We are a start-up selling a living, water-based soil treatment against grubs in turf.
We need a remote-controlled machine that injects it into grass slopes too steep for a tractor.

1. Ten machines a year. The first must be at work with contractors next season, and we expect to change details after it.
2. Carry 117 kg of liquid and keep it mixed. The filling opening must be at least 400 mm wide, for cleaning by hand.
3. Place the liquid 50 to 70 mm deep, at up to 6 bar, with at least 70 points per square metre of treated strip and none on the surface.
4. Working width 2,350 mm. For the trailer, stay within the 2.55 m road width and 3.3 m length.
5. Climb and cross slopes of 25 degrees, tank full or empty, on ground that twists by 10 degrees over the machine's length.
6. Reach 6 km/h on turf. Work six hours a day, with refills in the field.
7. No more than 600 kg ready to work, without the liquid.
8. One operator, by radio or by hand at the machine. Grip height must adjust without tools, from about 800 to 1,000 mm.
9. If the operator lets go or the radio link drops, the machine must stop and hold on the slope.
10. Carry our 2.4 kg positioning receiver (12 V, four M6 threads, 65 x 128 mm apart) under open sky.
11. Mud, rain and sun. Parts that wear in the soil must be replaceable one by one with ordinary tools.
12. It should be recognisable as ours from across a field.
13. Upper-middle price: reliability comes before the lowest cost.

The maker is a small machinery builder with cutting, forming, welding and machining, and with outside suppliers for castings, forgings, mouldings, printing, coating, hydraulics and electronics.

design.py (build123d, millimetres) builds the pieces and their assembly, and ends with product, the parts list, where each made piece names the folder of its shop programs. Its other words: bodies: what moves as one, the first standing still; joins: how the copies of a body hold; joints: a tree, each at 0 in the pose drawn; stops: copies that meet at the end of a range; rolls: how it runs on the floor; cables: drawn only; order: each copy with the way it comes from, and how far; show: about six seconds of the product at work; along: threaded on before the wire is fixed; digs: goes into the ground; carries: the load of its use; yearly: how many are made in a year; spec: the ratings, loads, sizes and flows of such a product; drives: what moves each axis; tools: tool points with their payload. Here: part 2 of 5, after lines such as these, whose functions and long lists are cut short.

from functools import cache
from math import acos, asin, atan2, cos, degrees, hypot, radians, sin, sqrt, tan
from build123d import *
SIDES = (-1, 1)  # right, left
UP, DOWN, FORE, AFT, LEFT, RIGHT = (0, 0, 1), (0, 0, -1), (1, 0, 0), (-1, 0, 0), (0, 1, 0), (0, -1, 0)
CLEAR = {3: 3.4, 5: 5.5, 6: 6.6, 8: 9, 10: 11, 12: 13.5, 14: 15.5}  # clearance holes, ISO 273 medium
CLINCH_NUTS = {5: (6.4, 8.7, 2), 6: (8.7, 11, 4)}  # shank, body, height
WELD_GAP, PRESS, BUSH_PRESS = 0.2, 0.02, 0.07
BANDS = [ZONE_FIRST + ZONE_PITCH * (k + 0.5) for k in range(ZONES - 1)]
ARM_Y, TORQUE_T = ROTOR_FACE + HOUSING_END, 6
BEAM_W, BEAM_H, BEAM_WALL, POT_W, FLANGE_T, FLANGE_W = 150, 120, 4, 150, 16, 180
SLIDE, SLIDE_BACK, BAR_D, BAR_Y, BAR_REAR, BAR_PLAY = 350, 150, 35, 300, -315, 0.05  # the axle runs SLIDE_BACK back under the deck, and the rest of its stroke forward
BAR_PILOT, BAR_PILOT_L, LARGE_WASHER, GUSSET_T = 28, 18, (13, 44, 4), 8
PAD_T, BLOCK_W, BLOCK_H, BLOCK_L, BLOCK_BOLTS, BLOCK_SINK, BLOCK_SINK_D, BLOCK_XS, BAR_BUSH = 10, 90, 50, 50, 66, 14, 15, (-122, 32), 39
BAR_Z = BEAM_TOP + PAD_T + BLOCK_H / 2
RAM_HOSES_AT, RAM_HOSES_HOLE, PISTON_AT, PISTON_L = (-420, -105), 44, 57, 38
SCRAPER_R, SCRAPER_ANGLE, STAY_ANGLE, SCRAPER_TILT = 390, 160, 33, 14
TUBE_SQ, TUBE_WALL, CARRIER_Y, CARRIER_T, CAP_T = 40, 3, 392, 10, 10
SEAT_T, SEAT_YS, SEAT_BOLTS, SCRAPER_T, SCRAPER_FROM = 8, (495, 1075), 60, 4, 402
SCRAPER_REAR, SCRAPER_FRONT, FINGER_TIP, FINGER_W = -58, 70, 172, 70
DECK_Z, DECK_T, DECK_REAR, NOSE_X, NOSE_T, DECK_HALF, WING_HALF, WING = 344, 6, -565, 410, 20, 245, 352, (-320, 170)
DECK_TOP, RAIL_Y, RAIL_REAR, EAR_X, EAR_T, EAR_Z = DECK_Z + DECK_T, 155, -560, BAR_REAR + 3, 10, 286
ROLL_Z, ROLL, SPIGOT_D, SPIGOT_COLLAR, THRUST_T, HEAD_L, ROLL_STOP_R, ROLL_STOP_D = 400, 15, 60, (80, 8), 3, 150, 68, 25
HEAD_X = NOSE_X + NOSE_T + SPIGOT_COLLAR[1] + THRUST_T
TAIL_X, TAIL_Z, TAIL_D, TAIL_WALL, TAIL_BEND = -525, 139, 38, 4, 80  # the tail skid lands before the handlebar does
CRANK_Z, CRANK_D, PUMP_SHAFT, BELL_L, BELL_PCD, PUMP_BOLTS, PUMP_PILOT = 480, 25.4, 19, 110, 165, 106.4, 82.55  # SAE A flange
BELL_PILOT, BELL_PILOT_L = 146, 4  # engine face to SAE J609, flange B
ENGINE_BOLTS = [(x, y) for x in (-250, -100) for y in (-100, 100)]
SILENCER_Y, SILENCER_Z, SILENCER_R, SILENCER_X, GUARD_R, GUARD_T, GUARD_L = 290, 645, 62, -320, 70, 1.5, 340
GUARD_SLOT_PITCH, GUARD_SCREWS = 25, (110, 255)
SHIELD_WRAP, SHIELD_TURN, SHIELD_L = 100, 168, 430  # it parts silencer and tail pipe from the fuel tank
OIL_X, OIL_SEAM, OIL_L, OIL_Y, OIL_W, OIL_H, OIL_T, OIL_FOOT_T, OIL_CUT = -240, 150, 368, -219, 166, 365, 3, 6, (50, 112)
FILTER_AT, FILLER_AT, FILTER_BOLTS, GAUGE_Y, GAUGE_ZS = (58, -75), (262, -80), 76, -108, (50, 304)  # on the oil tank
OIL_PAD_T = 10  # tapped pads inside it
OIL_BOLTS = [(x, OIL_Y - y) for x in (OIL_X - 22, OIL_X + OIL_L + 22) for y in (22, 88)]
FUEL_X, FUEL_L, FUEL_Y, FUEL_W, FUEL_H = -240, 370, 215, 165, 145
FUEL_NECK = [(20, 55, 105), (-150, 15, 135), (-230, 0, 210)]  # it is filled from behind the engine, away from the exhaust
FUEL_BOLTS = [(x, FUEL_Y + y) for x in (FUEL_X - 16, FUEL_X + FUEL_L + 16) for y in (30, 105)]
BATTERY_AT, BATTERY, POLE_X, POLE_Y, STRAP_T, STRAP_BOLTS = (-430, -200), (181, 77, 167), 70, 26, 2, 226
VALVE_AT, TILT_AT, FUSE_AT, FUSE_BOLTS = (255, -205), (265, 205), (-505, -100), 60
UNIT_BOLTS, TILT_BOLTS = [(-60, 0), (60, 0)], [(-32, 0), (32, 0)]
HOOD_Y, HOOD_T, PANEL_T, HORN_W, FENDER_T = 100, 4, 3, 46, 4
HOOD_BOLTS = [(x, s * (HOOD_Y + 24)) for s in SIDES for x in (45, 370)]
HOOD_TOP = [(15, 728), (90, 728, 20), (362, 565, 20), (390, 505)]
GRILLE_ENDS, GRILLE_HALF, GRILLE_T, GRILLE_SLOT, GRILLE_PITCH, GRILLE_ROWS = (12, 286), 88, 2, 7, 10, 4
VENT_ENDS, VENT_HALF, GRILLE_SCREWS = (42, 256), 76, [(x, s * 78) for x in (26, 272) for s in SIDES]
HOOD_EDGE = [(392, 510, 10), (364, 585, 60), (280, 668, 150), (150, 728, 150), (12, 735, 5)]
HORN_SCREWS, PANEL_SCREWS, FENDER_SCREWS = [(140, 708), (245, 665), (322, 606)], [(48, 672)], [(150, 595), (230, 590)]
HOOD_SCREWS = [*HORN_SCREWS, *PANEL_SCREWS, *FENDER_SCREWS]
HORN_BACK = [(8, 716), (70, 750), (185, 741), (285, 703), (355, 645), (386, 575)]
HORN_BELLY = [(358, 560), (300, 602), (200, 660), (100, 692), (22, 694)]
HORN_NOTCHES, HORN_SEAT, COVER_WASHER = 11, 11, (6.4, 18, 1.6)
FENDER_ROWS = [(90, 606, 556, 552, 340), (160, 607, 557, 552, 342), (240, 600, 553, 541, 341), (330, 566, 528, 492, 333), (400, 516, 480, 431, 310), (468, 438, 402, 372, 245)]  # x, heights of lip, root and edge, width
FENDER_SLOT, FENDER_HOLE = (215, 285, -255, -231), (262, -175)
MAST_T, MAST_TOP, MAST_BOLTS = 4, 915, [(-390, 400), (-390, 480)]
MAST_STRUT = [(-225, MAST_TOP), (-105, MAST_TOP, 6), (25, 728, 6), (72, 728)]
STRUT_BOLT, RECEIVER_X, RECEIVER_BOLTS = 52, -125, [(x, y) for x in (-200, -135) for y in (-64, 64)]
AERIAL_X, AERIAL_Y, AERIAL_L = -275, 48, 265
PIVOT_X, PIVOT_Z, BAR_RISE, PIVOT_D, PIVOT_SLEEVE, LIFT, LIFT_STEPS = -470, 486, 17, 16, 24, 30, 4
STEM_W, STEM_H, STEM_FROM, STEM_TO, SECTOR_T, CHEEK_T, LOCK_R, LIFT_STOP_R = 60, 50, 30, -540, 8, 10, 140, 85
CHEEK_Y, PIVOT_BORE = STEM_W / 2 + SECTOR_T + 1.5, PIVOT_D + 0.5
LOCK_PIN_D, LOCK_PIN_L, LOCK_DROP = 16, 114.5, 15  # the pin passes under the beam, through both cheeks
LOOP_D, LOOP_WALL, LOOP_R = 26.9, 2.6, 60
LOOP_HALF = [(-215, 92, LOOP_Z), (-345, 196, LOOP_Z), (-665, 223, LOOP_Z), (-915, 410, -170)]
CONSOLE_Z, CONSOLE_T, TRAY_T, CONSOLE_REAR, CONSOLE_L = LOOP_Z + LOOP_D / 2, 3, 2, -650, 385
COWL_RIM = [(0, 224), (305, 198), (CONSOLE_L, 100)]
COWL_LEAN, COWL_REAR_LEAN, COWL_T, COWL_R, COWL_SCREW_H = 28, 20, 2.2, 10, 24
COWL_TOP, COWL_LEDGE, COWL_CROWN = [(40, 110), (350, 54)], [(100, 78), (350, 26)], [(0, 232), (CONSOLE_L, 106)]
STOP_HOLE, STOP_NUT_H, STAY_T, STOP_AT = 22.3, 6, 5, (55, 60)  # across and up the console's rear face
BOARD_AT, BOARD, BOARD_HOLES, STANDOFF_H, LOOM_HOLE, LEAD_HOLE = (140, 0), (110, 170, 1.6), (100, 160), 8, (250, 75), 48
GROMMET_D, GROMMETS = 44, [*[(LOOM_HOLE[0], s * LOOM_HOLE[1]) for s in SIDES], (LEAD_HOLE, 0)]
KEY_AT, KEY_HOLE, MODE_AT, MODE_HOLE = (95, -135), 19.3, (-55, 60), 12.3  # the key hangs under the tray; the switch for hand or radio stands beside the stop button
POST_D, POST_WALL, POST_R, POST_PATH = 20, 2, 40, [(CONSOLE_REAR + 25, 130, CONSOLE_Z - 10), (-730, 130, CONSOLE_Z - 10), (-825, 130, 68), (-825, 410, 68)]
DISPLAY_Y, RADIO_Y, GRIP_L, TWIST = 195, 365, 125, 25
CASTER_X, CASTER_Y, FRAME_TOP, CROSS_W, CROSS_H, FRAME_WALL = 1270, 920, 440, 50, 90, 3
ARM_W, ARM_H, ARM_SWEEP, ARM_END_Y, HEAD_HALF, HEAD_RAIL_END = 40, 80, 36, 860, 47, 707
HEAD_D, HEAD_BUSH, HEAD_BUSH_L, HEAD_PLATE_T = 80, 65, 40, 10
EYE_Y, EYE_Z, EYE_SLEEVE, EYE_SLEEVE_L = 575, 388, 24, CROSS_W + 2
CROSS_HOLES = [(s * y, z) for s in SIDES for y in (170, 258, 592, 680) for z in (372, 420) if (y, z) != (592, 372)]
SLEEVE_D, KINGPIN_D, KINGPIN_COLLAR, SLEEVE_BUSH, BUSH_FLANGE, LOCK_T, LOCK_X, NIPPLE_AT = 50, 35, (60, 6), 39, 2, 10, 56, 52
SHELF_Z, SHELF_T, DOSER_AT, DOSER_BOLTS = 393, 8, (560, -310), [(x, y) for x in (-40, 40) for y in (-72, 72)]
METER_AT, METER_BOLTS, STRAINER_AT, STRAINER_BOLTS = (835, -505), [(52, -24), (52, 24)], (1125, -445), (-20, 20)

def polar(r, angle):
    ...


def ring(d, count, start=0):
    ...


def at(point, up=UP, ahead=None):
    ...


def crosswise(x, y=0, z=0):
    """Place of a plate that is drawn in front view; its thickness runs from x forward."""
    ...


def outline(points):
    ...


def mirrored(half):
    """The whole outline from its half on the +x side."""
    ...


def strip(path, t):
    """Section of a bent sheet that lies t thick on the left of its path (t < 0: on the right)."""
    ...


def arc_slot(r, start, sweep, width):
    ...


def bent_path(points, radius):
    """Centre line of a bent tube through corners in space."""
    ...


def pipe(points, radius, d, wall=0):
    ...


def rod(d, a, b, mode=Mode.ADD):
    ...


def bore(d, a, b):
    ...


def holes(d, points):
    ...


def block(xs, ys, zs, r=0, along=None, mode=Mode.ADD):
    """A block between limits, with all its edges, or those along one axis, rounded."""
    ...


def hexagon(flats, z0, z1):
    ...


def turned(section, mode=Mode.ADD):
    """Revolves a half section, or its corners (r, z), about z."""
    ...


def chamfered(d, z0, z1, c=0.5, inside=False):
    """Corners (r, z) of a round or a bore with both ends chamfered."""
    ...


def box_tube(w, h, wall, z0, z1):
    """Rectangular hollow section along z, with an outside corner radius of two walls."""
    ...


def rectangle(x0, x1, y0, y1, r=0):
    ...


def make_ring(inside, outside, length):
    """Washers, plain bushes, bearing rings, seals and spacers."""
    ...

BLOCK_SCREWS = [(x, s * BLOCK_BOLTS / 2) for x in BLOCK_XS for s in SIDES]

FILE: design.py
def carrier_plate(*arms):
    """Plate round the axle beam, with an arm to each cross tube."""
    extrude(rectangle(-BEAM_W / 2 - 22, BEAM_W / 2 + 22, -POT_W / 2 - 16, POT_W / 2 + 16, 20), CARRIER_T)
    for a in arms:
        extrude(Rot(0, 0, a) * outline([(0, -55), (SCRAPER_R + 32, -30, 14), (SCRAPER_R + 32, 30, 14), (0, 55)]), CARRIER_T)
    extrude(rectangle(-BEAM_W / 2 - WELD_GAP, BEAM_W / 2 + WELD_GAP, -BEAM_H / 2 - WELD_GAP, BEAM_H / 2 + WELD_GAP, 2 * BEAM_WALL), CARRIER_T, mode=Mode.SUBTRACT)


def make_scraper_carrier_right():
    with BuildPart() as plate:
        carrier_plate(SCRAPER_ANGLE)
    return plate.part


def make_scraper_carrier_left():
    with BuildPart() as plate:
        carrier_plate(SCRAPER_ANGLE, STAY_ANGLE)
    return plate.part


SCRAPER_TUBE_L = ARM_Y - CAP_T - CARRIER_Y - CARRIER_T


@cache
def make_scraper_tube():
    with BuildPart() as tube:
        box_tube(TUBE_SQ, TUBE_SQ, TUBE_WALL, 0, SCRAPER_TUBE_L)
    return tube.part


@cache
def make_tube_cap():
    with BuildPart() as cap:
        extrude(rectangle(-TUBE_SQ / 2, TUBE_SQ / 2, -TUBE_SQ / 2, TUBE_SQ / 2, 2 * TUBE_WALL), CAP_T)
        Hole(5)
    return cap.part


@cache
def make_scraper_seat():
    with BuildPart() as seat:
        extrude(rectangle(-SEAT_BOLTS / 2 - 16, SEAT_BOLTS / 2 + 16, -20, 20, 6), SEAT_T)
        holes(8, [(s * SEAT_BOLTS / 2, 0) for s in SIDES])
    return seat.part


@cache
def make_scraper():
    end = ARM_Y + TORQUE_T
    fingers = [p for y in BANDS for p in ((SCRAPER_FRONT, y - FINGER_W / 2 - 8, 6), (FINGER_TIP, y - FINGER_W / 2, 4), (FINGER_TIP, y + FINGER_W / 2, 4), (SCRAPER_FRONT, y + FINGER_W / 2 + 8, 6))]
    with BuildPart() as comb:
        extrude(outline([(SCRAPER_REAR, SCRAPER_FROM, 4), (SCRAPER_FRONT, SCRAPER_FROM, 4), *fingers, (SCRAPER_FRONT, end, 4), (SCRAPER_REAR, end, 4)]), SCRAPER_T)
        holes(CLEAR[8], [(s * SEAT_BOLTS / 2, y) for s in SIDES for y in SEAT_YS])
    return comb.part


# ---------------------------------------------------------------- chassis

BATTERY_SCREWS = [(BATTERY_AT[0] + s * STRAP_BOLTS / 2, BATTERY_AT[1]) for s in SIDES]
FUSE_SCREWS = [(FUSE_AT[0] + s * FUSE_BOLTS / 2, FUSE_AT[1]) for s in SIDES]
UNIT_SCREWS = [(x + dx, y + dy) for (x, y), bolts in ((VALVE_AT, UNIT_BOLTS), (TILT_AT, TILT_BOLTS)) for dx, dy in bolts]


def make_deck():
    half = [(DECK_REAR, DECK_HALF, 15), (WING[0] - 20, DECK_HALF, 10), (WING[0], WING_HALF, 10), (WING[1] - 10, WING_HALF, 10), (WING[1] + 10, DECK_HALF, 10), (NOSE_X, DECK_HALF)]
    with BuildPart() as deck:
        extrude(outline([*half, *[(p[0], -p[1], *p[2:]) for p in reversed(half)]]), DECK_T)
        extrude(rectangle(90, 345, -128 + 36, 128 - 36, 20), DECK_T, mode=Mode.SUBTRACT)  # hose window
        holes(CLEAR[10], ENGINE_BOLTS)
        holes(RAM_HOSES_HOLE, [RAM_HOSES_AT])
        holes(BLOCK_SINK_D, [(x, s * BAR_Y + y) for s in SIDES for x, y in BLOCK_SCREWS])  # the guide blocks are screwed down through these, on their bars
        holes(6, [*OIL_BOLTS, *FUEL_BOLTS, *HOOD_BOLTS, *BATTERY_SCREWS, *UNIT_SCREWS, *FUSE_SCREWS])
    return deck.part


@cache
def make_deck_rail():
    with BuildPart() as rail:
        box_tube(TUBE_SQ, TUBE_SQ, TUBE_WALL, 0, NOSE_X - RAIL_REAR)
    return rail.part


@cache
def make_bar_ear():
    inner, low, high = RAIL_Y + TUBE_SQ / 2 - BAR_Y, EAR_Z - BAR_Z, DECK_Z - BAR_Z
    with BuildPart() as ear:
        extrude(outline([(inner, high - 32), (-40, low, 20), (36, low, 20), (36, high), (inner, high)]), EAR_T)
        Hole((BAR_D + BAR_PLAY) / 2)
    return ear.part


def make_tail_skid():
    """A bow under the two deck rails, on which the machine lands when it rears."""
    top = DECK_Z - TUBE_SQ
    with BuildPart() as skid:
        pipe([(0, -RAIL_Y, top), (0, -RAIL_Y, TAIL_Z), (0, RAIL_Y, TAIL_Z), (0, RAIL_Y, top)], TAIL_BEND, TAIL_D, TAIL_WALL)
    return skid.part


def make_nose_plate():
    with BuildPart() as plate:
        extrude(outline(mirrored([(BAR_Y + 32, EAR_Z, 20), (BAR_Y + 32, DECK_TOP + 6, 20), (110, DECK_TOP + 6, 15), (60, ROLL_Z + 95, 25)])), NOSE_T)
        holes(BAR_PILOT + BAR_PLAY, [(s * BAR_Y, BAR_Z) for s in SIDES])
        holes(SPIGOT_D + 2 * WELD_GAP, [(0, ROLL_Z)])
        holes(ROLL_STOP_D + 2 * WELD_GAP, [(0, ROLL_Z + ROLL_STOP_R)])
    return plate.part


ROLL_STOP_ENDS = (-NOSE_T - 5, HEAD_X + HEAD_PLATE_T - NOSE_X - NOSE_T)


def make_roll_stop():
    with BuildPart() as pin:
        rod(ROLL_STOP_D, *[(0, 0, z) for z in ROLL_STOP_ENDS])
    return pin.part


SPIGOT_L, SPIGOT_TAP, SPIGOT_WASHER_T = 2 * THRUST_T + HEAD_L + 0.4, 34, 8
SPIGOT_TOP = [(SPIGOT_D / 2 - 1, SPIGOT_L), (SPIGOT_D / 2 - 0.1, SPIGOT_L - 2), (SPIGOT_D / 2 - 0.1, 0)]  # its play outlasts the welding of the head tube
SPIGOT_END = -SPIGOT_COLLAR[1] - NOSE_T - 10  # welded round this end, and round the collar on the plate's front
SPIGOT_FOOT = [(SPIGOT_D / 2 - 1, SPIGOT_END), (SPIGOT_D / 2, SPIGOT_END + 1), (SPIGOT_D / 2, -SPIGOT_COLLAR[1]), (SPIGOT_COLLAR[0] / 2, -SPIGOT_COLLAR[1]), (SPIGOT_COLLAR[0] / 2, 0)]


def make_spigot():
    with BuildPart() as spigot:
        turned([(0, SPIGOT_L), *SPIGOT_TOP, *reversed(SPIGOT_FOOT), (0, SPIGOT_END)])
        bore(16, (0, 0, SPIGOT_L), (0, 0, SPIGOT_L - SPIGOT_TAP))
    return spigot.part


def make_spigot_washer():
    with BuildPart() as washer:
        rod(HEAD_D, (0, 0, 0), (0, 0, SPIGOT_WASHER_T))
        Hole(8.75)
    return washer.part


LOCK_AT, LIFT_STOP_AT = polar(LOCK_R, 180 + LOCK_DROP - BAR_RISE), polar(LIFT_STOP_R, 180 - BAR_RISE)


@cache
def make_cheek():
    foot = DECK_TOP - PIVOT_Z
    with BuildPart() as cheek:
        extrude(outline([(-80, foot), (104, foot), (104, 22, 15), (20, 40, 40), (-LOCK_R - 24, 48, 30), (-LOCK_R - 24, -16, 30), (-80, -60, 30)]), CHEEK_T)
        Hole(PIVOT_D / 2 + 0.15)
        holes(LOCK_PIN_D + 0.3, [LOCK_AT])
        holes(10, [LIFT_STOP_AT])
        holes(8, [(x - PIVOT_X, z - PIVOT_Z) for x, z in MAST_BOLTS])
    return cheek.part


# ---------------------------------------------------------------- engine and hydraulics, about the crankshaft at the engine's front face

BELL_BOLTS = ring(BELL_PCD, 4, 45)
ENGINE_FOOT = DECK_TOP - CRANK_Z
SILENCER_BOSSES = [(Vector(SILENCER_X + x, SILENCER_Y, SILENCER_Z - CRANK_Z), Vector(0, *polar(1, 90 - turn))) for turn in (0, SHIELD_TURN) for x in GUARD_SCREWS]


def make_engine():
    with BuildPart() as engine:
        block((-275, 0), (-122, 122), (ENGINE_FOOT, 100), 14, Axis.X)
        for s in SIDES:
            bank = Rot(s * 45, 0, 0)
            add(bank * Solid.make_box(120, 104, 120, Plane((-195 + 12 * s, -52, 70))))
            for z in range(132, 190, 12):  # cooling fins
                add(bank * Solid.make_box(144, 124, 4, Plane((-207 + 12 * s, -62, z))))
            cover = Solid.make_box(110, 90, 40, Plane((-190 + 12 * s, -45, 188)))
            add(bank * cover.fillet(12, cover.edges().filter_by(Axis.Z)))
        rod(80, (-70, -122, -70), (-70, -195, -70))  # oil filter
        rod(70, (-265, 160, -60), (-130, 160, -60))  # starter
        block((-265, -225), (100, 150), (-80, -40))
        rod(50, (-110, 0, 95), (-110, 0, 190))  # carburettor
        bore(CRANK_D + 0.1, (-60, 0, 0), (0, 0, 0))
        bore(BELL_PILOT + 0.05, (-BELL_PILOT_L - 1, 0, 0), (0, 0, 0))
        for y, z in BELL_BOLTS:
            bore(8, (0, y, z), (-20, y, z))
        for x, y in ENGINE_BOLTS:
            bore(10, (x, y, ENGINE_FOOT), (x, y, ENGINE_FOOT + 26))
    return engine.part


def make_engine_shroud():
    with BuildPart() as shroud:
        extrude(Plane.YZ.offset(-275) * outline(mirrored([(125, ENGINE_FOOT + 8, 70), (195, 120, 30), (120, 185, 30)])), -55)
        rod(200, (-330, 0, 0), (-348, 0, 0))  # fan screen
        for a in range(0, 360, 20):
            bore(12, (-349, *polar(78, a)), (-342, *polar(78, a)))
    return shroud.part


def make_air_cleaner():
    with BuildPart() as cleaner:
        loft([Pos(0, 0, z) * rectangle(x0, x1, -y, y, 30) for z, x0, x1, y in ((190, -235, -4, 84), (208, -238, -2, 128), (232, -215, -4, 122), (252, -165, -12, 90))], ruled=True)
        rod(34, (-100, 0, 252), (-100, 0, 262))
        add(make_engine(), mode=Mode.SUBTRACT)
    return cleaner.part


def make_silencer():
    y, z = SILENCER_Y, SILENCER_Z - CRANK_Z
    with BuildPart() as silencer:
        rod(2 * SILENCER_R, (SILENCER_X, y, z), (SILENCER_X + GUARD_L + 25, y, z))
        pipe([(SILENCER_X + GUARD_L + 20, y, z), (SILENCER_X + GUARD_L + 62, y, z), (SILENCER_X + GUARD_L + 84, y + 38, z - 6)], 35, 34)  # tail pipe
        rod(38, (-150, y - 30, z - 20), (-150, 130, 110))  # exhaust pipe
        for centre, out in SILENCER_BOSSES:
            rod(14, centre, centre + out * sqrt(GUARD_R**2 - 49))
            bore(6, centre + out * GUARD_R, centre + out * (GUARD_R - 14))
        add(make_engine(), mode=Mode.SUBTRACT)
    return silencer.solids().sort_by(SortBy.VOLUME)[-1]


GUARD_WRAP, GUARD_SLOT_W = 180, 9
GUARD_SLOTS = [(*sorted((s * 22, s * (70 - 1.5 * k))), z) for k in range(4) for z in (GUARD_SLOT_PITCH * (k + 1), GUARD_L - GUARD_SLOT_PITCH * (k + 1)) for s in SIDES]  # from and to an angle, at z


def silencer_wrap(angle, length):
    revolve(Rot(0, 0, -angle / 2) * (Plane.XZ * rectangle(GUARD_R, GUARD_R + GUARD_T, 0, length)), Axis.Z, angle)
    for z in GUARD_SCREWS:
        bore(CLEAR[6], (0, 0, z), (2 * GUARD_R, 0, z))


def make_heat_shield():
    with BuildPart() as shield:
        silencer_wrap(SHIELD_WRAP, SHIELD_L)
    return shield.part


def make_silencer_guard():
    with BuildPart() as guard:
        silencer_wrap(GUARD_WRAP, GUARD_L)
        for start, end, z in GUARD_SLOTS:
            revolve(Rot(0, 0, start) * (Plane.XZ * rectangle(GUARD_R - 2, GUARD_R + 4, z - GUARD_SLOT_W / 2, z + GUARD_SLOT_W / 2)), Axis.Z, end - start, mode=Mode.SUBTRACT)
            for a in (start, end):
                bore(GUARD_SLOT_W, (*polar(GUARD_R - 2, a), z), (*polar(GUARD_R + 4, a), z))
    return guard.part


def keyed_shaft(d, key, x0, x1, key_from, key_to, mode=Mode.ADD):
    rod(d, (x0, 0, 0), (x1, 0, 0), mode)
    block((key_from, key_to), (-key / 2, key / 2), (0, d / 2 + 0.4 * key), mode=mode)


def make_crankshaft():
    with BuildPart() as shaft:
        keyed_shaft(CRANK_D, 6.35, -60, 50, 20, 50)
    return shaft.part


def make_pump_shaft():
    with BuildPart() as shaft:
        keyed_shaft(PUMP_SHAFT, 4.8, 60, BELL_L + 40, 60, 90)
    return shaft.part


def make_coupling():
    with BuildPart() as coupling:
        rod(65, (20, 0, 0), (90, 0, 0))
        keyed_shaft(CRANK_D, 6.35, 20, 50, 20, 50, Mode.SUBTRACT)
        keyed_shaft(PUMP_SHAFT, 4.8, 60, 90, 60, 90, Mode.SUBTRACT)
    return coupling.part


def make_bell_housing():
    with BuildPart() as bell:
        turned([(62, -BELL_PILOT_L), (BELL_PILOT / 2 - 0.5, -BELL_PILOT_L), (BELL_PILOT / 2, 0.5 - BELL_PILOT_L), (BELL_PILOT / 2, 0), (92, 0), (92, 10), (68, 10), (66, BELL_L), (PUMP_PILOT / 2 + 0.05, BELL_L), (PUMP_PILOT / 2 + 0.05, BELL_L - 20), (60, BELL_L - 22)])
        holes(CLEAR[8], BELL_BOLTS)
        for s in SIDES:
            bore(10, (s * PUMP_BOLTS / 2, 0, BELL_L), (s * PUMP_BOLTS / 2, 0, BELL_L - 18))
    return bell.part


PUMP_PORTS = [(150, -24), (195, -24), (250, 24), (295, 24)]  # the rear pump drives the right drum


def make_drive_pumps():
    with BuildPart() as pumps:
        rod(PUMP_PILOT, (BELL_L - 6, 0, 0), (BELL_L, 0, 0))
        block((BELL_L, BELL_L + 14), (-66, 66), (-48, 48), 40, Axis.X)
        for x in (124, 224):  # two piston pumps, each with its pair of solenoids
            block((x, x + 100), (-42, 42), (-62, 58), 10)
            block((x + 33, x + 67), (42, 77), (-52, -16))
            rod(30, (x + 4, 59, -34), (x + 96, 59, -34))
        block((130, 152), (-11, 11), (58, 90), 5)  # case drain, at the highest point
        rod(16, (300, -42, -10), (300, -52, -10))  # charge pressure
        rod(70, (120, 0, 0), (330, 0, 0))
        block((324, 376), (-38, 38), (-42, 36), 12, Axis.X)  # gear pump
        for x, y in PUMP_PORTS:
            rod(24, (x, y, -50), (x, y, -78))
        bore(PUMP_SHAFT + 0.1, (BELL_L - 10, 0, 0), (BELL_L + 40, 0, 0))
        for s in SIDES:
            bore(CLEAR[10], (BELL_L, s * PUMP_BOLTS / 2, 0), (BELL_L + 14, s * PUMP_BOLTS / 2, 0))
    return pumps.part


def make_valve_block():
    with BuildPart() as valves:
        block((-72, 72), (-25, 25), (0, 8))
        block((-48, 48), (-32, 40), (0, 66), 3)
        for x in (-36, -12, 12, 36):  # slide out and in, brakes, liquid pump
            rod(22, (x, 8, 66), (x, 8, 108))
        block((-40, 10), (-50, -32), (10, 58), 5, Axis.Y)
        holes(CLEAR[6], UNIT_BOLTS)
    return valves.part


COOLER_INLETS, COOLER_OUTLET, COOLER_PORT_END, HEADER_H = [(27, s * 60) for s in SIDES], (271, -62), -52, 36


def make_oil_cooler():
    """It hangs under the hood's vent, and counts like the grille down the slope."""
    middle = VENT_ENDS[0] + 80
    with BuildPart() as cooler:
        block(GRILLE_ENDS, (-GRILLE_HALF, GRILLE_HALF), (-HEADER_H, 0), 4, Axis.Y)
        block(VENT_ENDS, (-GRILLE_HALF, GRILLE_HALF), (-45, 0))
        for y in range(6 - VENT_HALF, VENT_HALF, 10):  # the air passes between its tubes; their fins are left out
            block(VENT_ENDS, (y - 3, y + 3), (-42, 0), mode=Mode.SUBTRACT)
        rod(152, (middle, 0, -45), (middle, 0, -88))  # fan
        add(Pos(middle, 0, -88) * make_ring(64, 140, 47), mode=Mode.SUBTRACT)
        block((middle - 74, middle + 74), (-4, 4), (-88, -80))
        for x, y in (*COOLER_INLETS, COOLER_OUTLET):
            rod(22, (x, y, -HEADER_H), (x, y, COOLER_PORT_END))
        for x, y in GRILLE_SCREWS:
            bore(6, (x, y, 0), (x, y, -14))
    return cooler.part


def make_tilt_sensor():
    with BuildPart() as sensor:
        block((-42, 42), (-14, 14), (0, 8), 8, Axis.Z)
        block((-22, 22), (-26, 26), (0, 28), 5, Axis.Z)
        rod(12, (0, -26, 16), (0, -38, 16))
        holes(CLEAR[6], TILT_BOLTS)
    return sensor.part


# The oil tank's own origin is its rear, inner, lower corner
OIL_SECTION = [(-OIL_T, 0), (OIL_CUT[0] - OIL_W, 0, 9), (-OIL_W, OIL_CUT[1], 9), (-OIL_W, OIL_H, 9), (-OIL_T, OIL_H)]
FILTER_SCREWS = [(FILTER_AT[0] + s * FILTER_BOLTS / 2, FILTER_AT[1]) for s in SIDES]
FILTER_HOLE, FILLER_HOLE, OUTLET_HOLE, OUTLET_AT = 56, 44, 22, (300, 45)


def oil_wrap(x0, x1):
    extrude(Plane.YZ.offset(x0) * strip(OIL_SECTION, -OIL_T), x1 - x0)


def make_oil_shell_rear():
    with BuildPart() as shell:
        oil_wrap(OIL_T, OIL_SEAM)
        bore(FILTER_HOLE, (*FILTER_AT, OIL_H), (*FILTER_AT, OIL_H - 10))
        for x, y in FILTER_SCREWS:
            bore(CLEAR[5], (x, y, OIL_H), (x, y, OIL_H - 10))
    return shell.part


def make_filter_pad():
    with BuildPart() as pad:
        extrude(rectangle(-FILTER_BOLTS / 2 - 11, FILTER_BOLTS / 2 + 11, -FILTER_HOLE / 2 - 11, FILTER_HOLE / 2 + 11, 24), OIL_PAD_T)
        Hole(FILTER_HOLE / 2)
        holes(5, [(s * FILTER_BOLTS / 2, 0) for s in SIDES])
    return pad.part


@cache
def make_gauge_pad():
    with BuildPart() as pad:
        rod(30, (0, 0, 0), (0, 0, OIL_PAD_T))
        Hole(5)
    return pad.part


def make_oil_spigot():
    with BuildPart() as spigot:
        turned([(7.5, -OIL_T), (OUTLET_HOLE / 2 - WELD_GAP, -OIL_T), (OUTLET_HOLE / 2 - WELD_GAP, 0), (14, 0), (14, 4), (9.5, 4), (9.5, 26), (10.3, 26), (9, 32), (7.5, 32)])
    return spigot.part


def make_oil_shell_front():
    with BuildPart() as shell:
        oil_wrap(OIL_SEAM + OIL_T, OIL_L - OIL_T)
        bore(FILLER_HOLE, (*FILLER_AT, OIL_H), (*FILLER_AT, OIL_H - 10))
    return shell.part


def make_oil_end_rear():
    with BuildPart() as end:
        extrude(outline(OIL_SECTION), OIL_T)
    return end.part


def make_oil_end_front():
    with BuildPart() as end:
        extrude(outline(OIL_SECTION), OIL_T)
        holes(CLEAR[10], [(GAUGE_Y, z) for z in GAUGE_ZS])
    return end.part


def make_oil_baffle():
    proud = 1.5  # its edge stands out as the seam round the tank
    with BuildPart() as baffle:
        extrude(outline([OIL_SECTION[0], (OIL_CUT[0] - OIL_W - proud, 0, 9), (-OIL_W - proud, OIL_CUT[1], 9), (-OIL_W - proud, OIL_H + proud, 9), (-OIL_T, OIL_H + proud)]), OIL_T)
        holes(60, [(-65, 55), (-80, OIL_H - 50)])
    return baffle.part


def make_oil_back():
    with BuildPart() as back:
        extrude(rectangle(0, OIL_L, 0, OIL_H), OIL_T)
        holes(OUTLET_HOLE, [OUTLET_AT])  # suction hose
    return back.part


def make_oil_foot():
    with BuildPart() as foot:
        extrude(rectangle(-36, OIL_L + 36, -104, -6, 10), OIL_FOOT_T)
        holes(CLEAR[6], [(x - OIL_X, y - OIL_Y) for x, y in OIL_BOLTS])
    return foot.part


def make_filler():
    with BuildPart() as filler:
        turned([(18, -6), (FILLER_HOLE / 2 - 0.2, -6), (FILLER_HOLE / 2 - 0.2, 0), (26, 0), (26, 12), (33, 12), (33, 26, 4), (12, 28), (12, 32), (0, 32), (0, 22), (18, 22)])
    return filler.part


def make_return_filter():
    with BuildPart() as head:
        turned([(0, -150), (FILTER_HOLE / 2 - 1, -150), (FILTER_HOLE / 2 - 1, 0), (31, 0), (31, 48), (34, 48), (34, 60, 4), (0, 62)])
        block((-FILTER_BOLTS / 2 - 8, FILTER_BOLTS / 2 + 8), (-14, 14), (0, 7), 8, Axis.Z)
        rod(34, (0, -68, 28), (0, 50, 28))  # clogging gauge outside, inlet inside
        rod(24, (0, 50, 28), (0, 66, 28))
        holes(CLEAR[5], [(s * FILTER_BOLTS / 2, 0) for s in SIDES])
    return head.part


def make_sight_glass():
    span = GAUGE_ZS[1] - GAUGE_ZS[0]
    with BuildPart() as glass:
        for y in (0, span):
            block((-17, 17), (y - 17, y + 17), (0, 22), 8, Axis.Z)
        block((-14, 14), (0, span), (0, 8))
        rod(18, (0, 0, 12), (0, span, 12))
        holes(10.5, [(0, 0), (0, span)])
    return glass.part


def make_fuel_tank():
    with BuildPart() as tank:
        extrude(Plane.XZ * outline([(0, 0, 12), (FUEL_L, 0, 12), (FUEL_L, FUEL_H - 20, 30), (FUEL_L - 130, FUEL_H, 200), (0, FUEL_H, 45)]), -FUEL_W)
        fillet(tank.faces().sort_by(Axis.Y)[-1].edges(), 10)
        block((-30, FUEL_L + 30), (15, 120), (0, 8), 8, Axis.Z)
        pipe(FUEL_NECK, 80, 44)
        rod(62, FUEL_NECK[-1], Vector(FUEL_NECK[-1]) + (Vector(FUEL_NECK[-1]) - Vector(FUEL_NECK[-2])).normalized() * 24)  # cap
        holes(CLEAR[6], [(x - FUEL_X, y - FUEL_Y) for x, y in FUEL_BOLTS])
    return tank.part


def make_battery():
    long, wide, high = BATTERY
    with BuildPart() as battery:
        block((-long / 2, long / 2), (-wide / 2, wide / 2), (0, high), 4)
        for s in SIDES:
            rod(12, (s * POLE_X, POLE_Y, high - 1), (s * POLE_X, POLE_Y, high + 10))
    return battery.part


@cache
def make_terminal_boot():
    with BuildPart() as boot:
        turned([(5.8, 0), (10, 0), (10, 16, 3), (5.8, 16)])  # stretched over the pole
    return boot.part


def make_main_fuse():
    with BuildPart() as holder:
        block((-FUSE_BOLTS / 2 - 9, FUSE_BOLTS / 2 + 9), (-12, 12), (0, 6), 8, Axis.Z)
        block((-20, 20), (-14, 14), (0, 34), 4, Axis.Z)
        holes(CLEAR[6], [(s * FUSE_BOLTS / 2, 0) for s in SIDES])
    return holder.part


def make_battery_tray():
    y = BATTERY[1] / 2 + 0.3
    with BuildPart() as tray:
        extrude(Plane.YZ * strip([(-y, 24), (-y, STRAP_T, 3), (y, STRAP_T, 3), (y, 24)], -STRAP_T), BATTERY[0] / 2 - 5, both=True)
    return tray.part


STRAP_W, STRAP_R = 25, 4
STRAP_HALF = [((BATTERY[0] + STRAP_T) / 2, BATTERY[2] + 1.5 * STRAP_T), ((BATTERY[0] + STRAP_T) / 2, STRAP_T / 2), (STRAP_BOLTS / 2 + 12, STRAP_T / 2)]
STRAP_PATH = [*[(-x, 0, z) for x, z in reversed(STRAP_HALF)], *[(x, 0, z) for x, z in STRAP_HALF]]


def make_battery_strap():
    with BuildPart() as strap:
        sweep(crosswise(*STRAP_PATH[0]) * rectangle(-STRAP_W / 2, STRAP_W / 2, -STRAP_T / 2, STRAP_T / 2), bent_path(STRAP_PATH, STRAP_R))
        holes(CLEAR[6], [(s * STRAP_BOLTS / 2, 0) for s in SIDES])
    return strap.part


# ---------------------------------------------------------------- hood and mast


@cache
def make_hood_cheek_right():
    front, rear = HOOD_EDGE[0][0], HOOD_EDGE[-1][0]
    with BuildPart() as cheek:
        extrude(Plane.YZ.offset(rear) * strip([(-HOOD_Y - 40, DECK_TOP), (HOOD_T - HOOD_Y, DECK_TOP, 2 * HOOD_T), (HOOD_T - HOOD_Y, 750)], HOOD_T), front - rear)
        extrude(Plane.XZ * outline([(rear, DECK_TOP), (front, DECK_TOP), *HOOD_EDGE]), 200, mode=Mode.INTERSECT)
        extrude(Plane.XZ * rectangle(70, 350, DECK_TOP + 32, 495, 20), 200, mode=Mode.SUBTRACT)  # hose window
        holes(CLEAR[6], HOOD_BOLTS[:2])
        for x, z in HOOD_SCREWS:
            bore(CLINCH_NUTS[6][0], (x, 0, z), (x, -200, z))
    return cheek.part


def make_hood_cheek_left():
    with BuildPart() as cheek:
        add(make_hood_cheek_right())
        mirror(about=Plane.XZ, mode=Mode.REPLACE)
    return cheek.part


HOOD_FALL = Vector(HOOD_TOP[2][0] - HOOD_TOP[1][0], 0, HOOD_TOP[2][1] - HOOD_TOP[1][1])
HOOD_SLOPE = at((HOOD_TOP[1][0], 0, HOOD_TOP[1][1]), HOOD_FALL.cross(Vector(*LEFT)), HOOD_FALL)


def make_hood_top():
    with BuildPart() as top:
        extrude(Plane.XZ * strip(HOOD_TOP, -HOOD_T), HOOD_Y - HOOD_T, both=True)
        bore(CLINCH_NUTS[6][0], (STRUT_BOLT, 0, DECK_TOP), (STRUT_BOLT, 0, MAST_TOP))
        extrude(HOOD_SLOPE * rectangle(*VENT_ENDS, -VENT_HALF, VENT_HALF, 8), -2 * HOOD_T, mode=Mode.SUBTRACT)
        with Locations(*[HOOD_SLOPE * Pos(x, y) for x, y in GRILLE_SCREWS]):
            Cylinder(CLEAR[6] / 2, 4 * HOOD_T, mode=Mode.SUBTRACT)
    return top.part

def make_hood_grille():
    row = (VENT_ENDS[1] - VENT_ENDS[0]) / GRILLE_ROWS
    with BuildPart() as grille:
        with BuildSketch():
            add(rectangle(*GRILLE_ENDS, -GRILLE_HALF, GRILLE_HALF, 8))
            with Locations((sum(VENT_ENDS) / 2, 0)), GridLocations(row, GRILLE_PITCH, GRILLE_ROWS, 2 * VENT_HALF // GRILLE_PITCH):
                SlotOverall(row - 4, GRILLE_SLOT, mode=Mode.SUBTRACT)
        extrude(amount=GRILLE_T)
        holes(CLEAR[6], GRILLE_SCREWS)
    return grille.part


@cache
def make_hood_panel():
    with BuildPart() as panel:
        extrude(outline([(18, 520, 10), (372, 520, 6), (356, 584, 60), (276, 664, 150), (150, 724, 150), (24, 728, 6)]), PANEL_T)
        holes(CLEAR[6], HOOD_SCREWS)
    return panel.part


@cache
def make_horn_right():
    back = Edge.make_spline([Vector(p) for p in HORN_BACK])
    belly = Edge.make_spline([Vector(p) for p in HORN_BELLY])
    with BuildPart() as horn:
        extrude(Face(Wire([back, Edge.make_line(HORN_BACK[-1], HORN_BELLY[0]), belly, Edge.make_line(HORN_BELLY[-1], HORN_BACK[0])])), HORN_W, dir=UP)
        fillet(horn.faces().sort_by(Axis.Z)[-1].edges().sort_by(SortBy.LENGTH)[-1], 16)
        for k in range(HORN_NOTCHES):  # growth rings
            u = 0.18 + 0.74 * k / (HORN_NOTCHES - 1)
            crest, inward = back @ u, (back % u).cross(Vector(*UP))
            bore(14, crest - inward * 8 + Vector(0, 0, 4), crest + inward * 14 + Vector(0, 0, HORN_W + 8))
        holes(CLEAR[6], HORN_SCREWS)
        for x, y in HORN_SCREWS:
            bore(COVER_WASHER[1] + 1, (x, y, HORN_SEAT), (x, y, HORN_W))
    return horn.part


def make_horn_left():
    with BuildPart() as horn:
        add(make_horn_right())
        mirror(about=Plane.XY, mode=Mode.REPLACE)
    return horn.part


@cache
def make_fender_right():
    wall = -HOOD_Y - PANEL_T
    sections = [Plane.YZ.offset(x) * strip([(wall, lip), (wall, inner, 26), (-edge + 30, outer + 4, 80), (-edge, outer - 4, 10), (-edge - 2, outer - 26)], -FENDER_T) for x, lip, inner, outer, edge in FENDER_ROWS]
    with BuildPart() as fender:
        loft(sections)
        extrude(outline([(60, OIL_Y + 8), (OIL_X + OIL_L + 8, OIL_Y + 8, 8), (OIL_X + OIL_L + 8, -290, 4), (OIL_X + OIL_L + 30, -290, 6), (OIL_X + OIL_L + 30, -400), (60, -400)]), 700, mode=Mode.SUBTRACT)
        extrude(outline([(385, -90), (400, -140, 20), (500, -165), (500, -90)]), 700, mode=Mode.SUBTRACT)  # the frame's head rolls here
        extrude(rectangle(*FENDER_SLOT, 11), 700, mode=Mode.SUBTRACT)
        bore(34, (*FENDER_HOLE, 0), (*FENDER_HOLE, 700))
        for x, z in FENDER_SCREWS:
            bore(CLEAR[6], (x, wall + 1, z), (x, wall - 12, z))
    return fender.part


def make_fender_left():
    with BuildPart() as fender:
        add(make_fender_right())
        mirror(about=Plane.XZ, mode=Mode.REPLACE)
    return fender.part


@cache
def make_mast_side():
    with BuildPart() as side:
        extrude(outline([(-420, 378, 8), (-362, 378, 8), (-362, 668, 20), (-275, 700, 30), (-118, MAST_TOP), (-215, MAST_TOP), (-420, 640, 60)]), MAST_T)
        holes(CLEAR[8], MAST_BOLTS)
    return side.part


def make_mast_head():
    rear, knee = MAST_STRUT[0][0], MAST_STRUT[1][0] - 14
    with BuildPart() as head:
        extrude(Plane.XZ * strip([MAST_STRUT[0], MAST_STRUT[1], (*MAST_STRUT[2][:2], 6 + MAST_T), MAST_STRUT[3]], MAST_T), 78, both=True)
        extrude(outline([(rear, -78, 8), (knee, -78, 8), (knee, -20), (100, -20), (100, 20), (knee, 20), (knee, 78, 8), (rear, 78, 8)]), 1000, mode=Mode.INTERSECT)
        holes(CLEAR[6], [(x, y, MAST_TOP) for x, y in RECEIVER_BOLTS] + [(STRUT_BOLT, 0, MAST_STRUT[-1][1])])
    return head.part


def oval(z, x0, x1, half, power=3.2):
    """Level section of the receiver, fuller than an ellipse."""
    bend = lambda v: abs(v) ** (2 / power) * (1 if v >= 0 else -1)
    points = [Vector((x0 + x1) / 2 + (x1 - x0) / 2 * bend(x), half * bend(y), z) for x, y in ring(2, 16, 11.25)]
    return Face(Wire([Edge.make_spline(points, periodic=True)]))


def make_receiver_base():
    with BuildPart() as base:
        loft([oval(0, -108, 100, 94), oval(18, -124, 120, 114), oval(62, -130, 128, 122)])
        block((AERIAL_X - RECEIVER_X - 22, -120), (-75, 75), (62, 108), 14)  # correction radio
        block((AERIAL_X - RECEIVER_X - 10, -110), (-60, 60), (45, 80), 8)
        for x, y in RECEIVER_BOLTS:
            bore(6, (x - RECEIVER_X, y, 0), (x - RECEIVER_X, y, 14))
        for s in SIDES:
            bore(6, (AERIAL_X - RECEIVER_X, s * AERIAL_Y, 108), (AERIAL_X - RECEIVER_X, s * AERIAL_Y, 98))
    return base.part


def make_receiver_dome():
    with BuildPart() as dome:
        loft([oval(62, -130, 128, 122), oval(90, -125, 121, 115), oval(118, -107, 100, 97, 3), oval(138, -70, 60, 62, 2.6), oval(147, -22, 14, 18, 2)])
        extrude(Pos(0, 0, 92) * rectangle(92, 220, -66, 66, 28), 80, mode=Mode.SUBTRACT)  # scoop in the nose
        add(make_receiver_base(), mode=Mode.SUBTRACT)
    return dome.part


@cache
def make_aerial():
    with BuildPart() as aerial:
        turned([(0, -8), (3, -8), (3, 0), (8, 0), (8, 55), (11, 70), (11, AERIAL_L, 5), (0, AERIAL_L)])
    return aerial.part


# ---------------------------------------------------------------- handlebar


def make_stem():
    with BuildPart() as stem:
        box_tube(STEM_W, STEM_H, TUBE_WALL, STEM_TO, STEM_FROM)
        bore(PIVOT_SLEEVE + 1, (-STEM_W, 0, 0), (STEM_W, 0, 0))
    return stem.part


@cache
def make_sector():
    with BuildPart() as sector:
        extrude(outline([(28, 22, 10), (-LOCK_R - 10, 22, 8), (*polar(LOCK_R + 26, 195), 80), (*polar(LOCK_R + 26, 212), 80), (*polar(LOCK_R + 26, 233), 16), (28, -28, 14)]), SECTOR_T)
        Hole(PIVOT_SLEEVE / 2 + 0.15)
        holes(LOCK_PIN_D + 0.3, [polar(LOCK_R, 180 + LOCK_DROP + LIFT * k / (LIFT_STEPS - 1)) for k in range(LIFT_STEPS)])
        extrude(arc_slot(LIFT_STOP_R, 180, LIFT, 10.3), SECTOR_T, dir=UP, mode=Mode.SUBTRACT)
    return sector.part


def make_pivot_sleeve():
    with BuildPart() as sleeve:
        turned([(PIVOT_BORE / 2, 0), *chamfered(PIVOT_SLEEVE, 0, 2 * CHEEK_Y), (PIVOT_BORE / 2, 2 * CHEEK_Y)])
    return sleeve.part


LOOP_PATH = [*[(x, -y, z) for x, y, z in reversed(LOOP_HALF)], *LOOP_HALF]


def make_loop():
    with BuildPart() as loop:
        pipe(LOOP_PATH, LOOP_R, LOOP_D, LOOP_WALL)
    return loop.part


def make_post_plug():
    with BuildPart() as plug:
        turned([(0, 4), (POST_D / 2, 4, 2), (POST_D / 2, 0), (POST_D / 2 - POST_WALL, 0), (POST_D / 2 - POST_WALL, -11), (POST_D / 2 - POST_WALL - 1, -12), (0, -12)])
    return plug.part


def make_display_post():
    with BuildPart() as post:
        pipe(POST_PATH, POST_R, POST_D, POST_WALL)
    return post.part


BOARD_SCREWS = [(BOARD_AT[0] + sx * BOARD_HOLES[0] / 2, BOARD_AT[1] + sy * BOARD_HOLES[1] / 2) for sx in SIDES for sy in SIDES]


def make_console_plate():
    half = [(x, y + 1, 8) for x, y in COWL_RIM]
    with BuildPart() as plate:
        extrude(outline([*half, *[(x, -y, r) for x, y, r in reversed(half)]]), CONSOLE_T)
        holes(3, BOARD_SCREWS)
        holes(GROMMET_D, GROMMETS)
    return plate.part


TRAY_X = 50


def make_console_tray():
    low = -STEM_H / 2
    with BuildPart() as tray:
        extrude(Plane.YZ * strip([(-180, CONSOLE_Z), (-165, low, 3), (165, low, 3), (180, CONSOLE_Z)], -TRAY_T), 235)
        holes(KEY_HOLE, [(KEY_AT[0] - TRAY_X, KEY_AT[1], low)])
    return tray.part


def leaning(a, b, lean):
    """A wall of the cowl that rises from its rim a to b and leans in; its z points out."""
    along = (Vector(b) - Vector(a)).normalized()
    return Plane((*a, 0), x_dir=-along, z_dir=Vector(*UP).cross(along) * cos(radians(lean)) + Vector(0, 0, sin(radians(lean))))


def sloping(a, b):
    return Plane((a[0], 0, a[1]), x_dir=LEFT, z_dir=(a[1] - b[1], 0, b[0] - a[0]))


def both_flanks(a, b):
    return [leaning(a, b, COWL_LEAN), leaning((b[0], -b[1]), (a[0], -a[1]), COWL_LEAN)]


COWL_GAP, COWL_SEAL_W, COWL_SEAL_FREE, COWL_BLENDS = 2, 6, 3, (45, 110)  # the crown's nose and the shoulders' ridges are blended
COWL_FLANKS, COWL_NOSE, COWL_REAR = both_flanks(*COWL_RIM[:2]), leaning((CONSOLE_L, 0), (CONSOLE_L, -1), COWL_LEAN), leaning((0, 0), (0, 1), COWL_REAR_LEAN)
FLANK_L = hypot(COWL_RIM[1][0], COWL_RIM[0][1] - COWL_RIM[1][1])
COWL_SEATS = [wall.location * Pos(-x, 0, 0) for wall, x in zip([*COWL_FLANKS, COWL_NOSE], (125, FLANK_L - 125, 0))]  # y runs up the wall
STOP_SEAT, MODE_SEAT = [COWL_REAR.location * Pos(-across, up) for across, up in (STOP_AT, MODE_AT)]


def is_sharp(body, edge):
    a, b = [face.normal_at(edge @ 0.5) for face in body.faces() if edge in face.edges()]
    return a.dot(b) < 0.999


def cowl_body(inset, depth):
    """A narrow crown on wider shoulders, all facets set in by inset and carried on to depth under the rim."""
    corners, bodies = both_flanks(*COWL_RIM[1:]), []
    for blend, facets in zip(COWL_BLENDS, ([COWL_REAR, COWL_NOSE, sloping(*COWL_TOP), *both_flanks((0, COWL_RIM[0][1]), COWL_CROWN[1])],
                                           [leaning((60, 0), (60, 1), 45), leaning((CONSOLE_L - 8, 0), (CONSOLE_L - 8, -1), COWL_LEAN), sloping(*COWL_LEDGE), *COWL_FLANKS, *corners])):
        body = Solid.make_box(700, 700, 300, Plane((-100, -350, -60)))
        for facet in facets:
            body = body.split(facet.offset(-inset), keep=Keep.BOTTOM)
        ridge = max((e for e in body.edges().filter_by(Axis.Y) if e.center().X > 100 or bodies), key=lambda e: e.center().Z)
        body = body.fillet(blend - inset, [ridge])
        bodies.append(body.fillet(COWL_R - inset, [e for e in body.edges() if e.bounding_box().max.Z > -50 and is_sharp(body, e)]))
    return bodies[0].fuse(bodies[1]).split(Plane.XY.offset(-depth), keep=Keep.TOP)


def make_cowl():
    with BuildPart() as cowl:
        add(cowl_body(0, -COWL_GAP))
        add(cowl_body(COWL_T, 10), mode=Mode.SUBTRACT)
        with Locations(*[seat * Pos(0, COWL_SCREW_H) for seat in COWL_SEATS]):
            Cylinder(CLEAR[5] / 2, 12, mode=Mode.SUBTRACT)
        for seat, d in ((STOP_SEAT, STOP_HOLE), (MODE_SEAT, MODE_HOLE)):
            with Locations(seat):
                Cylinder(d / 2, 12, mode=Mode.SUBTRACT)
    return cowl.part


def make_cowl_seal():
    rim = section(cowl_body(0, 10), Plane.XY.offset(COWL_GAP), mode=Mode.PRIVATE).faces()[0].outer_wire()
    with BuildPart() as seal:
        extrude(Pos(0, 0, -COWL_GAP) * Face(rim.offset_2d(0.6), [rim.offset_2d(0.6 - COWL_SEAL_W)]), COWL_SEAL_FREE, dir=UP)
    return seal.part


@cache
def make_cowl_tab():
    """Its origin lies on the cowl's rim, with y pointing in."""
    start, rise = COWL_T / cos(radians(COWL_LEAN)), polar(COWL_SCREW_H + 11, 90 - COWL_LEAN)
    seat = Vector(0, *polar(COWL_SCREW_H, 90 - COWL_LEAN))
    inward = Vector(0, *polar(12, -COWL_LEAN))
    with BuildPart() as tab:
        extrude(Plane.YZ * strip([(start + 34, 0), (start, 0, 8), (start + rise[0], rise[1])], -CONSOLE_T), 12, both=True)
        bore(CLINCH_NUTS[5][0], seat, seat + inward)
    return tab.part


def make_stop_stay():
    """A fork behind the stop button's nut takes the blow off the cowl, which lifts out of it"""
    start, rise = (COWL_T + STOP_NUT_H) / cos(radians(COWL_REAR_LEAN)), polar(STOP_AT[1] + 14, 90 - COWL_REAR_LEAN)
    with BuildPart() as stay:
        extrude(Plane.YZ * strip([(start + 38, 0), (start, 0, 13), (start + rise[0], rise[1])], -STAY_T), 22, both=True)
        extrude(Rot(90 - COWL_REAR_LEAN, 0, 0) * rectangle(-STOP_HOLE / 2 - 0.5, STOP_HOLE / 2 + 0.5, STOP_AT[1] - STOP_HOLE / 2 - 0.5, 2 * STOP_AT[1], STOP_HOLE / 2), -20, mode=Mode.SUBTRACT)
    return stay.part


def make_control_board():
    with BuildPart() as board:
        extrude(rectangle(-BOARD[0] / 2, BOARD[0] / 2, -BOARD[1] / 2, BOARD[1] / 2), BOARD[2])
        holes(3.2, [(x - BOARD_AT[0], y - BOARD_AT[1]) for x, y in BOARD_SCREWS])
    return board.part


@cache
def make_standoff():
    with BuildPart() as standoff:
        hexagon(5.5, 0, STANDOFF_H)
        rod(3, (0, 0, 0), (0, 0, -5))
        bore(3, (0, 0, STANDOFF_H), (0, 0, 1.5))
    return standoff.part


@cache
def make_grommet(hole, t):
    r, lip = hole / 2, hole / 2 + round(hole / 15)
    with BuildPart() as grommet:
        turned([(r - 4, -t - 3, 2), (lip, -t - 3, 2), (lip, -t), (r, -t), (r, 0), (lip, 0), (lip, 3, 2), (r - 4, 3, 2)])
    return grommet.part


def make_stop_button():
    with BuildPart() as button:
        turned([(0, -45), (11, -45), (11, 0), (14.7, 0), (14.7, 11), (9, 11), (9, 20), (20, 20), (20, 34, 4), (0, 39)])
    return button.part


def make_key_switch():
    with BuildPart() as switch:
        turned([(0, -46), (9.5, -46), (9.5, 0), (14, 0), (12, 5), (0, 5)])
        block((-4, 4), (-1.1, 1.1), (-20, 5), mode=Mode.SUBTRACT)
    return switch.part


def make_key():
    with BuildPart() as key:
        block((-3.9, 3.9), (-1, 1), (-20, 8))
        block((-12, 12), (-3, 3), (7, 30), 2)
        block((-10, 10), (-2, 2), (29, 85), 8, Axis.Y)  # its tag
    return key.part


def make_mode_switch():
    with BuildPart() as switch:
        turned([(0, -32), (6, -32), (6, 0), (9, 0), (9, 4), (4, 8), (3, 24, 2), (0, 24)])  # a rubber boot covers its toggle
    return switch.part


@cache
def make_grip():
    """It twists under the hand that holds the presence lever: for speed on the right, to steer on the left."""
    with BuildPart() as grip:
        turned([(LOOP_D / 2 + 0.2, 0.3 - GRIP_L), (20, 0.3 - GRIP_L), (20, 5 - GRIP_L), (17, 9 - GRIP_L), (18, -60, 400), (17, 4, 5), (0, 4), (0, 0.5), (LOOP_D / 2 + 0.2, 0.5)])
    return grip.part


@cache
def make_switch_pod():
    with BuildPart() as pod:
        block((-26, 30), (-23, 23), (-36, 0), 8)
        rod(38, (0, 0, -120), (0, 0, -30))  # gaiter over the lead
        block((-31, -26), (-14, 14), (-26, -10), 2, Axis.X)  # thumb rocker: the slide on the right, the liquid pump on the left
        Hole(LOOP_D / 2)
    return pod.part


@cache
def make_presence_lever():
    with BuildPart() as lever:
        extrude(Plane.XZ * strip([(30, -22), (42, -8, 10), (46, 110, 10), (56, GRIP_L + 6)], -6), 9, both=True)
        add(make_switch_pod(), mode=Mode.SUBTRACT)
    return lever.part


THROTTLE_AT, THROTTLE_HUB = -GRIP_L - 145, (0, 34, 0)


def make_throttle_body():
    with BuildPart() as body:
        rod(40, (0, 0, -12), (0, 0, 12))
        rod(24, (0, 0, 0), (0, THROTTLE_HUB[1] - 4.2, 0))
        rod(8, (0, 0, 0), (0, THROTTLE_HUB[1] + 4.2, 0))
        rod(16, (0, THROTTLE_HUB[1] + 4.2, 0), (0, THROTTLE_HUB[1] + 8, 0))
        Hole(LOOP_D / 2)
    return body.part


def make_throttle_lever():
    with BuildPart() as lever:
        block((-70, 11), (THROTTLE_HUB[1] - 4, THROTTLE_HUB[1] + 4), (-11, 11), 10, Axis.Y)
        bore(8.1, (0, 0, 0), (0, 2 * THROTTLE_HUB[1], 0))
    return lever.part


# The display and the radio receiver hang on ball arms; their origin lies in the post
DISPLAY_SEAT, RADIO_SEAT = Pos(-95, 0, 52) * Rot(0, 4, 0), Pos(80, 0, 110) * Rot(0, -20, 0)


def ball_arm(end):
    rod(36, (0, -16, 0), (0, 16, 0))
    rod(26, (0, 0, 0), Vector(end) * 0.6)
    rod(16, (0, 0, 0), end)
    with Locations(end):
        Sphere(13)
    middle = Vector(end) * 0.55
    rod(12, middle - Vector(0, 34, 0), middle)
    block((middle.X - 18, middle.X + 18), (-42, -32), (middle.Z - 6, middle.Z + 6), 3)
    bore(POST_D, (0, -20, 0), (0, 20, 0))


def make_display():
    with BuildPart() as display:
        block((-55, 0), (-88, 88), (-72, 72), 9)
        block((-55, -53), (-74, 74), (-54, 56), mode=Mode.SUBTRACT)  # screen
        for y in (-55, 0, 55):
            block((-38, 0), (y - 5, y + 5), (68, 72), mode=Mode.SUBTRACT)
        for z in (-45, 0, 45):
            for s in SIDES:
                block((-38, 0), (s * 84, s * 88), (z - 4, z + 4), mode=Mode.SUBTRACT)
        for z in (-10, 30):
            rod(20, (0, -60, z), (35, -60, z))  # plugs
        add(DISPLAY_SEAT.inverse() * make_display_arm(), mode=Mode.SUBTRACT)
    return display.part


@cache
def make_display_arm():
    with BuildPart() as arm:
        ball_arm((DISPLAY_SEAT * Pos(-16, 0, 0)).position)
    return arm.part


def make_radio_receiver():
    with BuildPart() as radio:
        block((-48, 48), (-75, 75), (-55, 55), 5)
        block((-51, -34), (-78, 78), (-58, 58), 5)  # lid
        for y in (-30, 10, 50):
            rod(16, (48, y, -38), (62, y, -38))
        add(RADIO_SEAT.inverse() * make_radio_arm(), mode=Mode.SUBTRACT)
    return radio.part


@cache
def make_radio_arm():
    with BuildPart() as arm:
        ball_arm((RADIO_SEAT * Pos(0, 0, -38)).position)
    return arm.part


# ---------------------------------------------------------------- caster frame

CROSS_Z, ARM_Z, CROSS_HALF = FRAME_TOP - CROSS_H / 2, FRAME_TOP - ARM_H / 2, CASTER_Y - 10
ARM_START_Y = HEAD_HALF + ARM_W
ARM_L = (ARM_END_Y - ARM_START_Y) / cos(radians(ARM_SWEEP))


def arm_x(y):
    """Where an arm's centre line lies, y from the middle."""
    return CASTER_X - CROSS_W / 2 - (ARM_END_Y - abs(y)) * tan(radians(ARM_SWEEP))


def make_cross_beam():
    with BuildPart() as beam:
        box_tube(CROSS_W, CROSS_H, FRAME_WALL, -CROSS_HALF, CROSS_HALF)
        for s in SIDES:
            bore(SLEEVE_D, (0, -CROSS_H, s * CASTER_Y), (0, CROSS_H, s * CASTER_Y))
            bore(EYE_SLEEVE + 2 * WELD_GAP, (-CROSS_W, EYE_Z - CROSS_Z, s * EYE_Y), (CROSS_W, EYE_Z - CROSS_Z, s * EYE_Y))
        for y, z in CROSS_HOLES:
            bore(CLEAR[6], (0, z - CROSS_Z, y), (CROSS_W, z - CROSS_Z, y))
    return beam.part


def make_strainer_pad():
    with BuildPart() as pad:
        extrude(rectangle(STRAINER_BOLTS[0] - 14, STRAINER_BOLTS[1] + 14, -15, 15, 5), SHELF_T)
        holes(6, [(y, 0) for y in STRAINER_BOLTS])
    return pad.part


@cache
def make_eye_sleeve():
    with BuildPart() as sleeve:
        turned([(6, 0), *chamfered(EYE_SLEEVE, 0, EYE_SLEEVE_L), (6, EYE_SLEEVE_L)])
    return sleeve.part
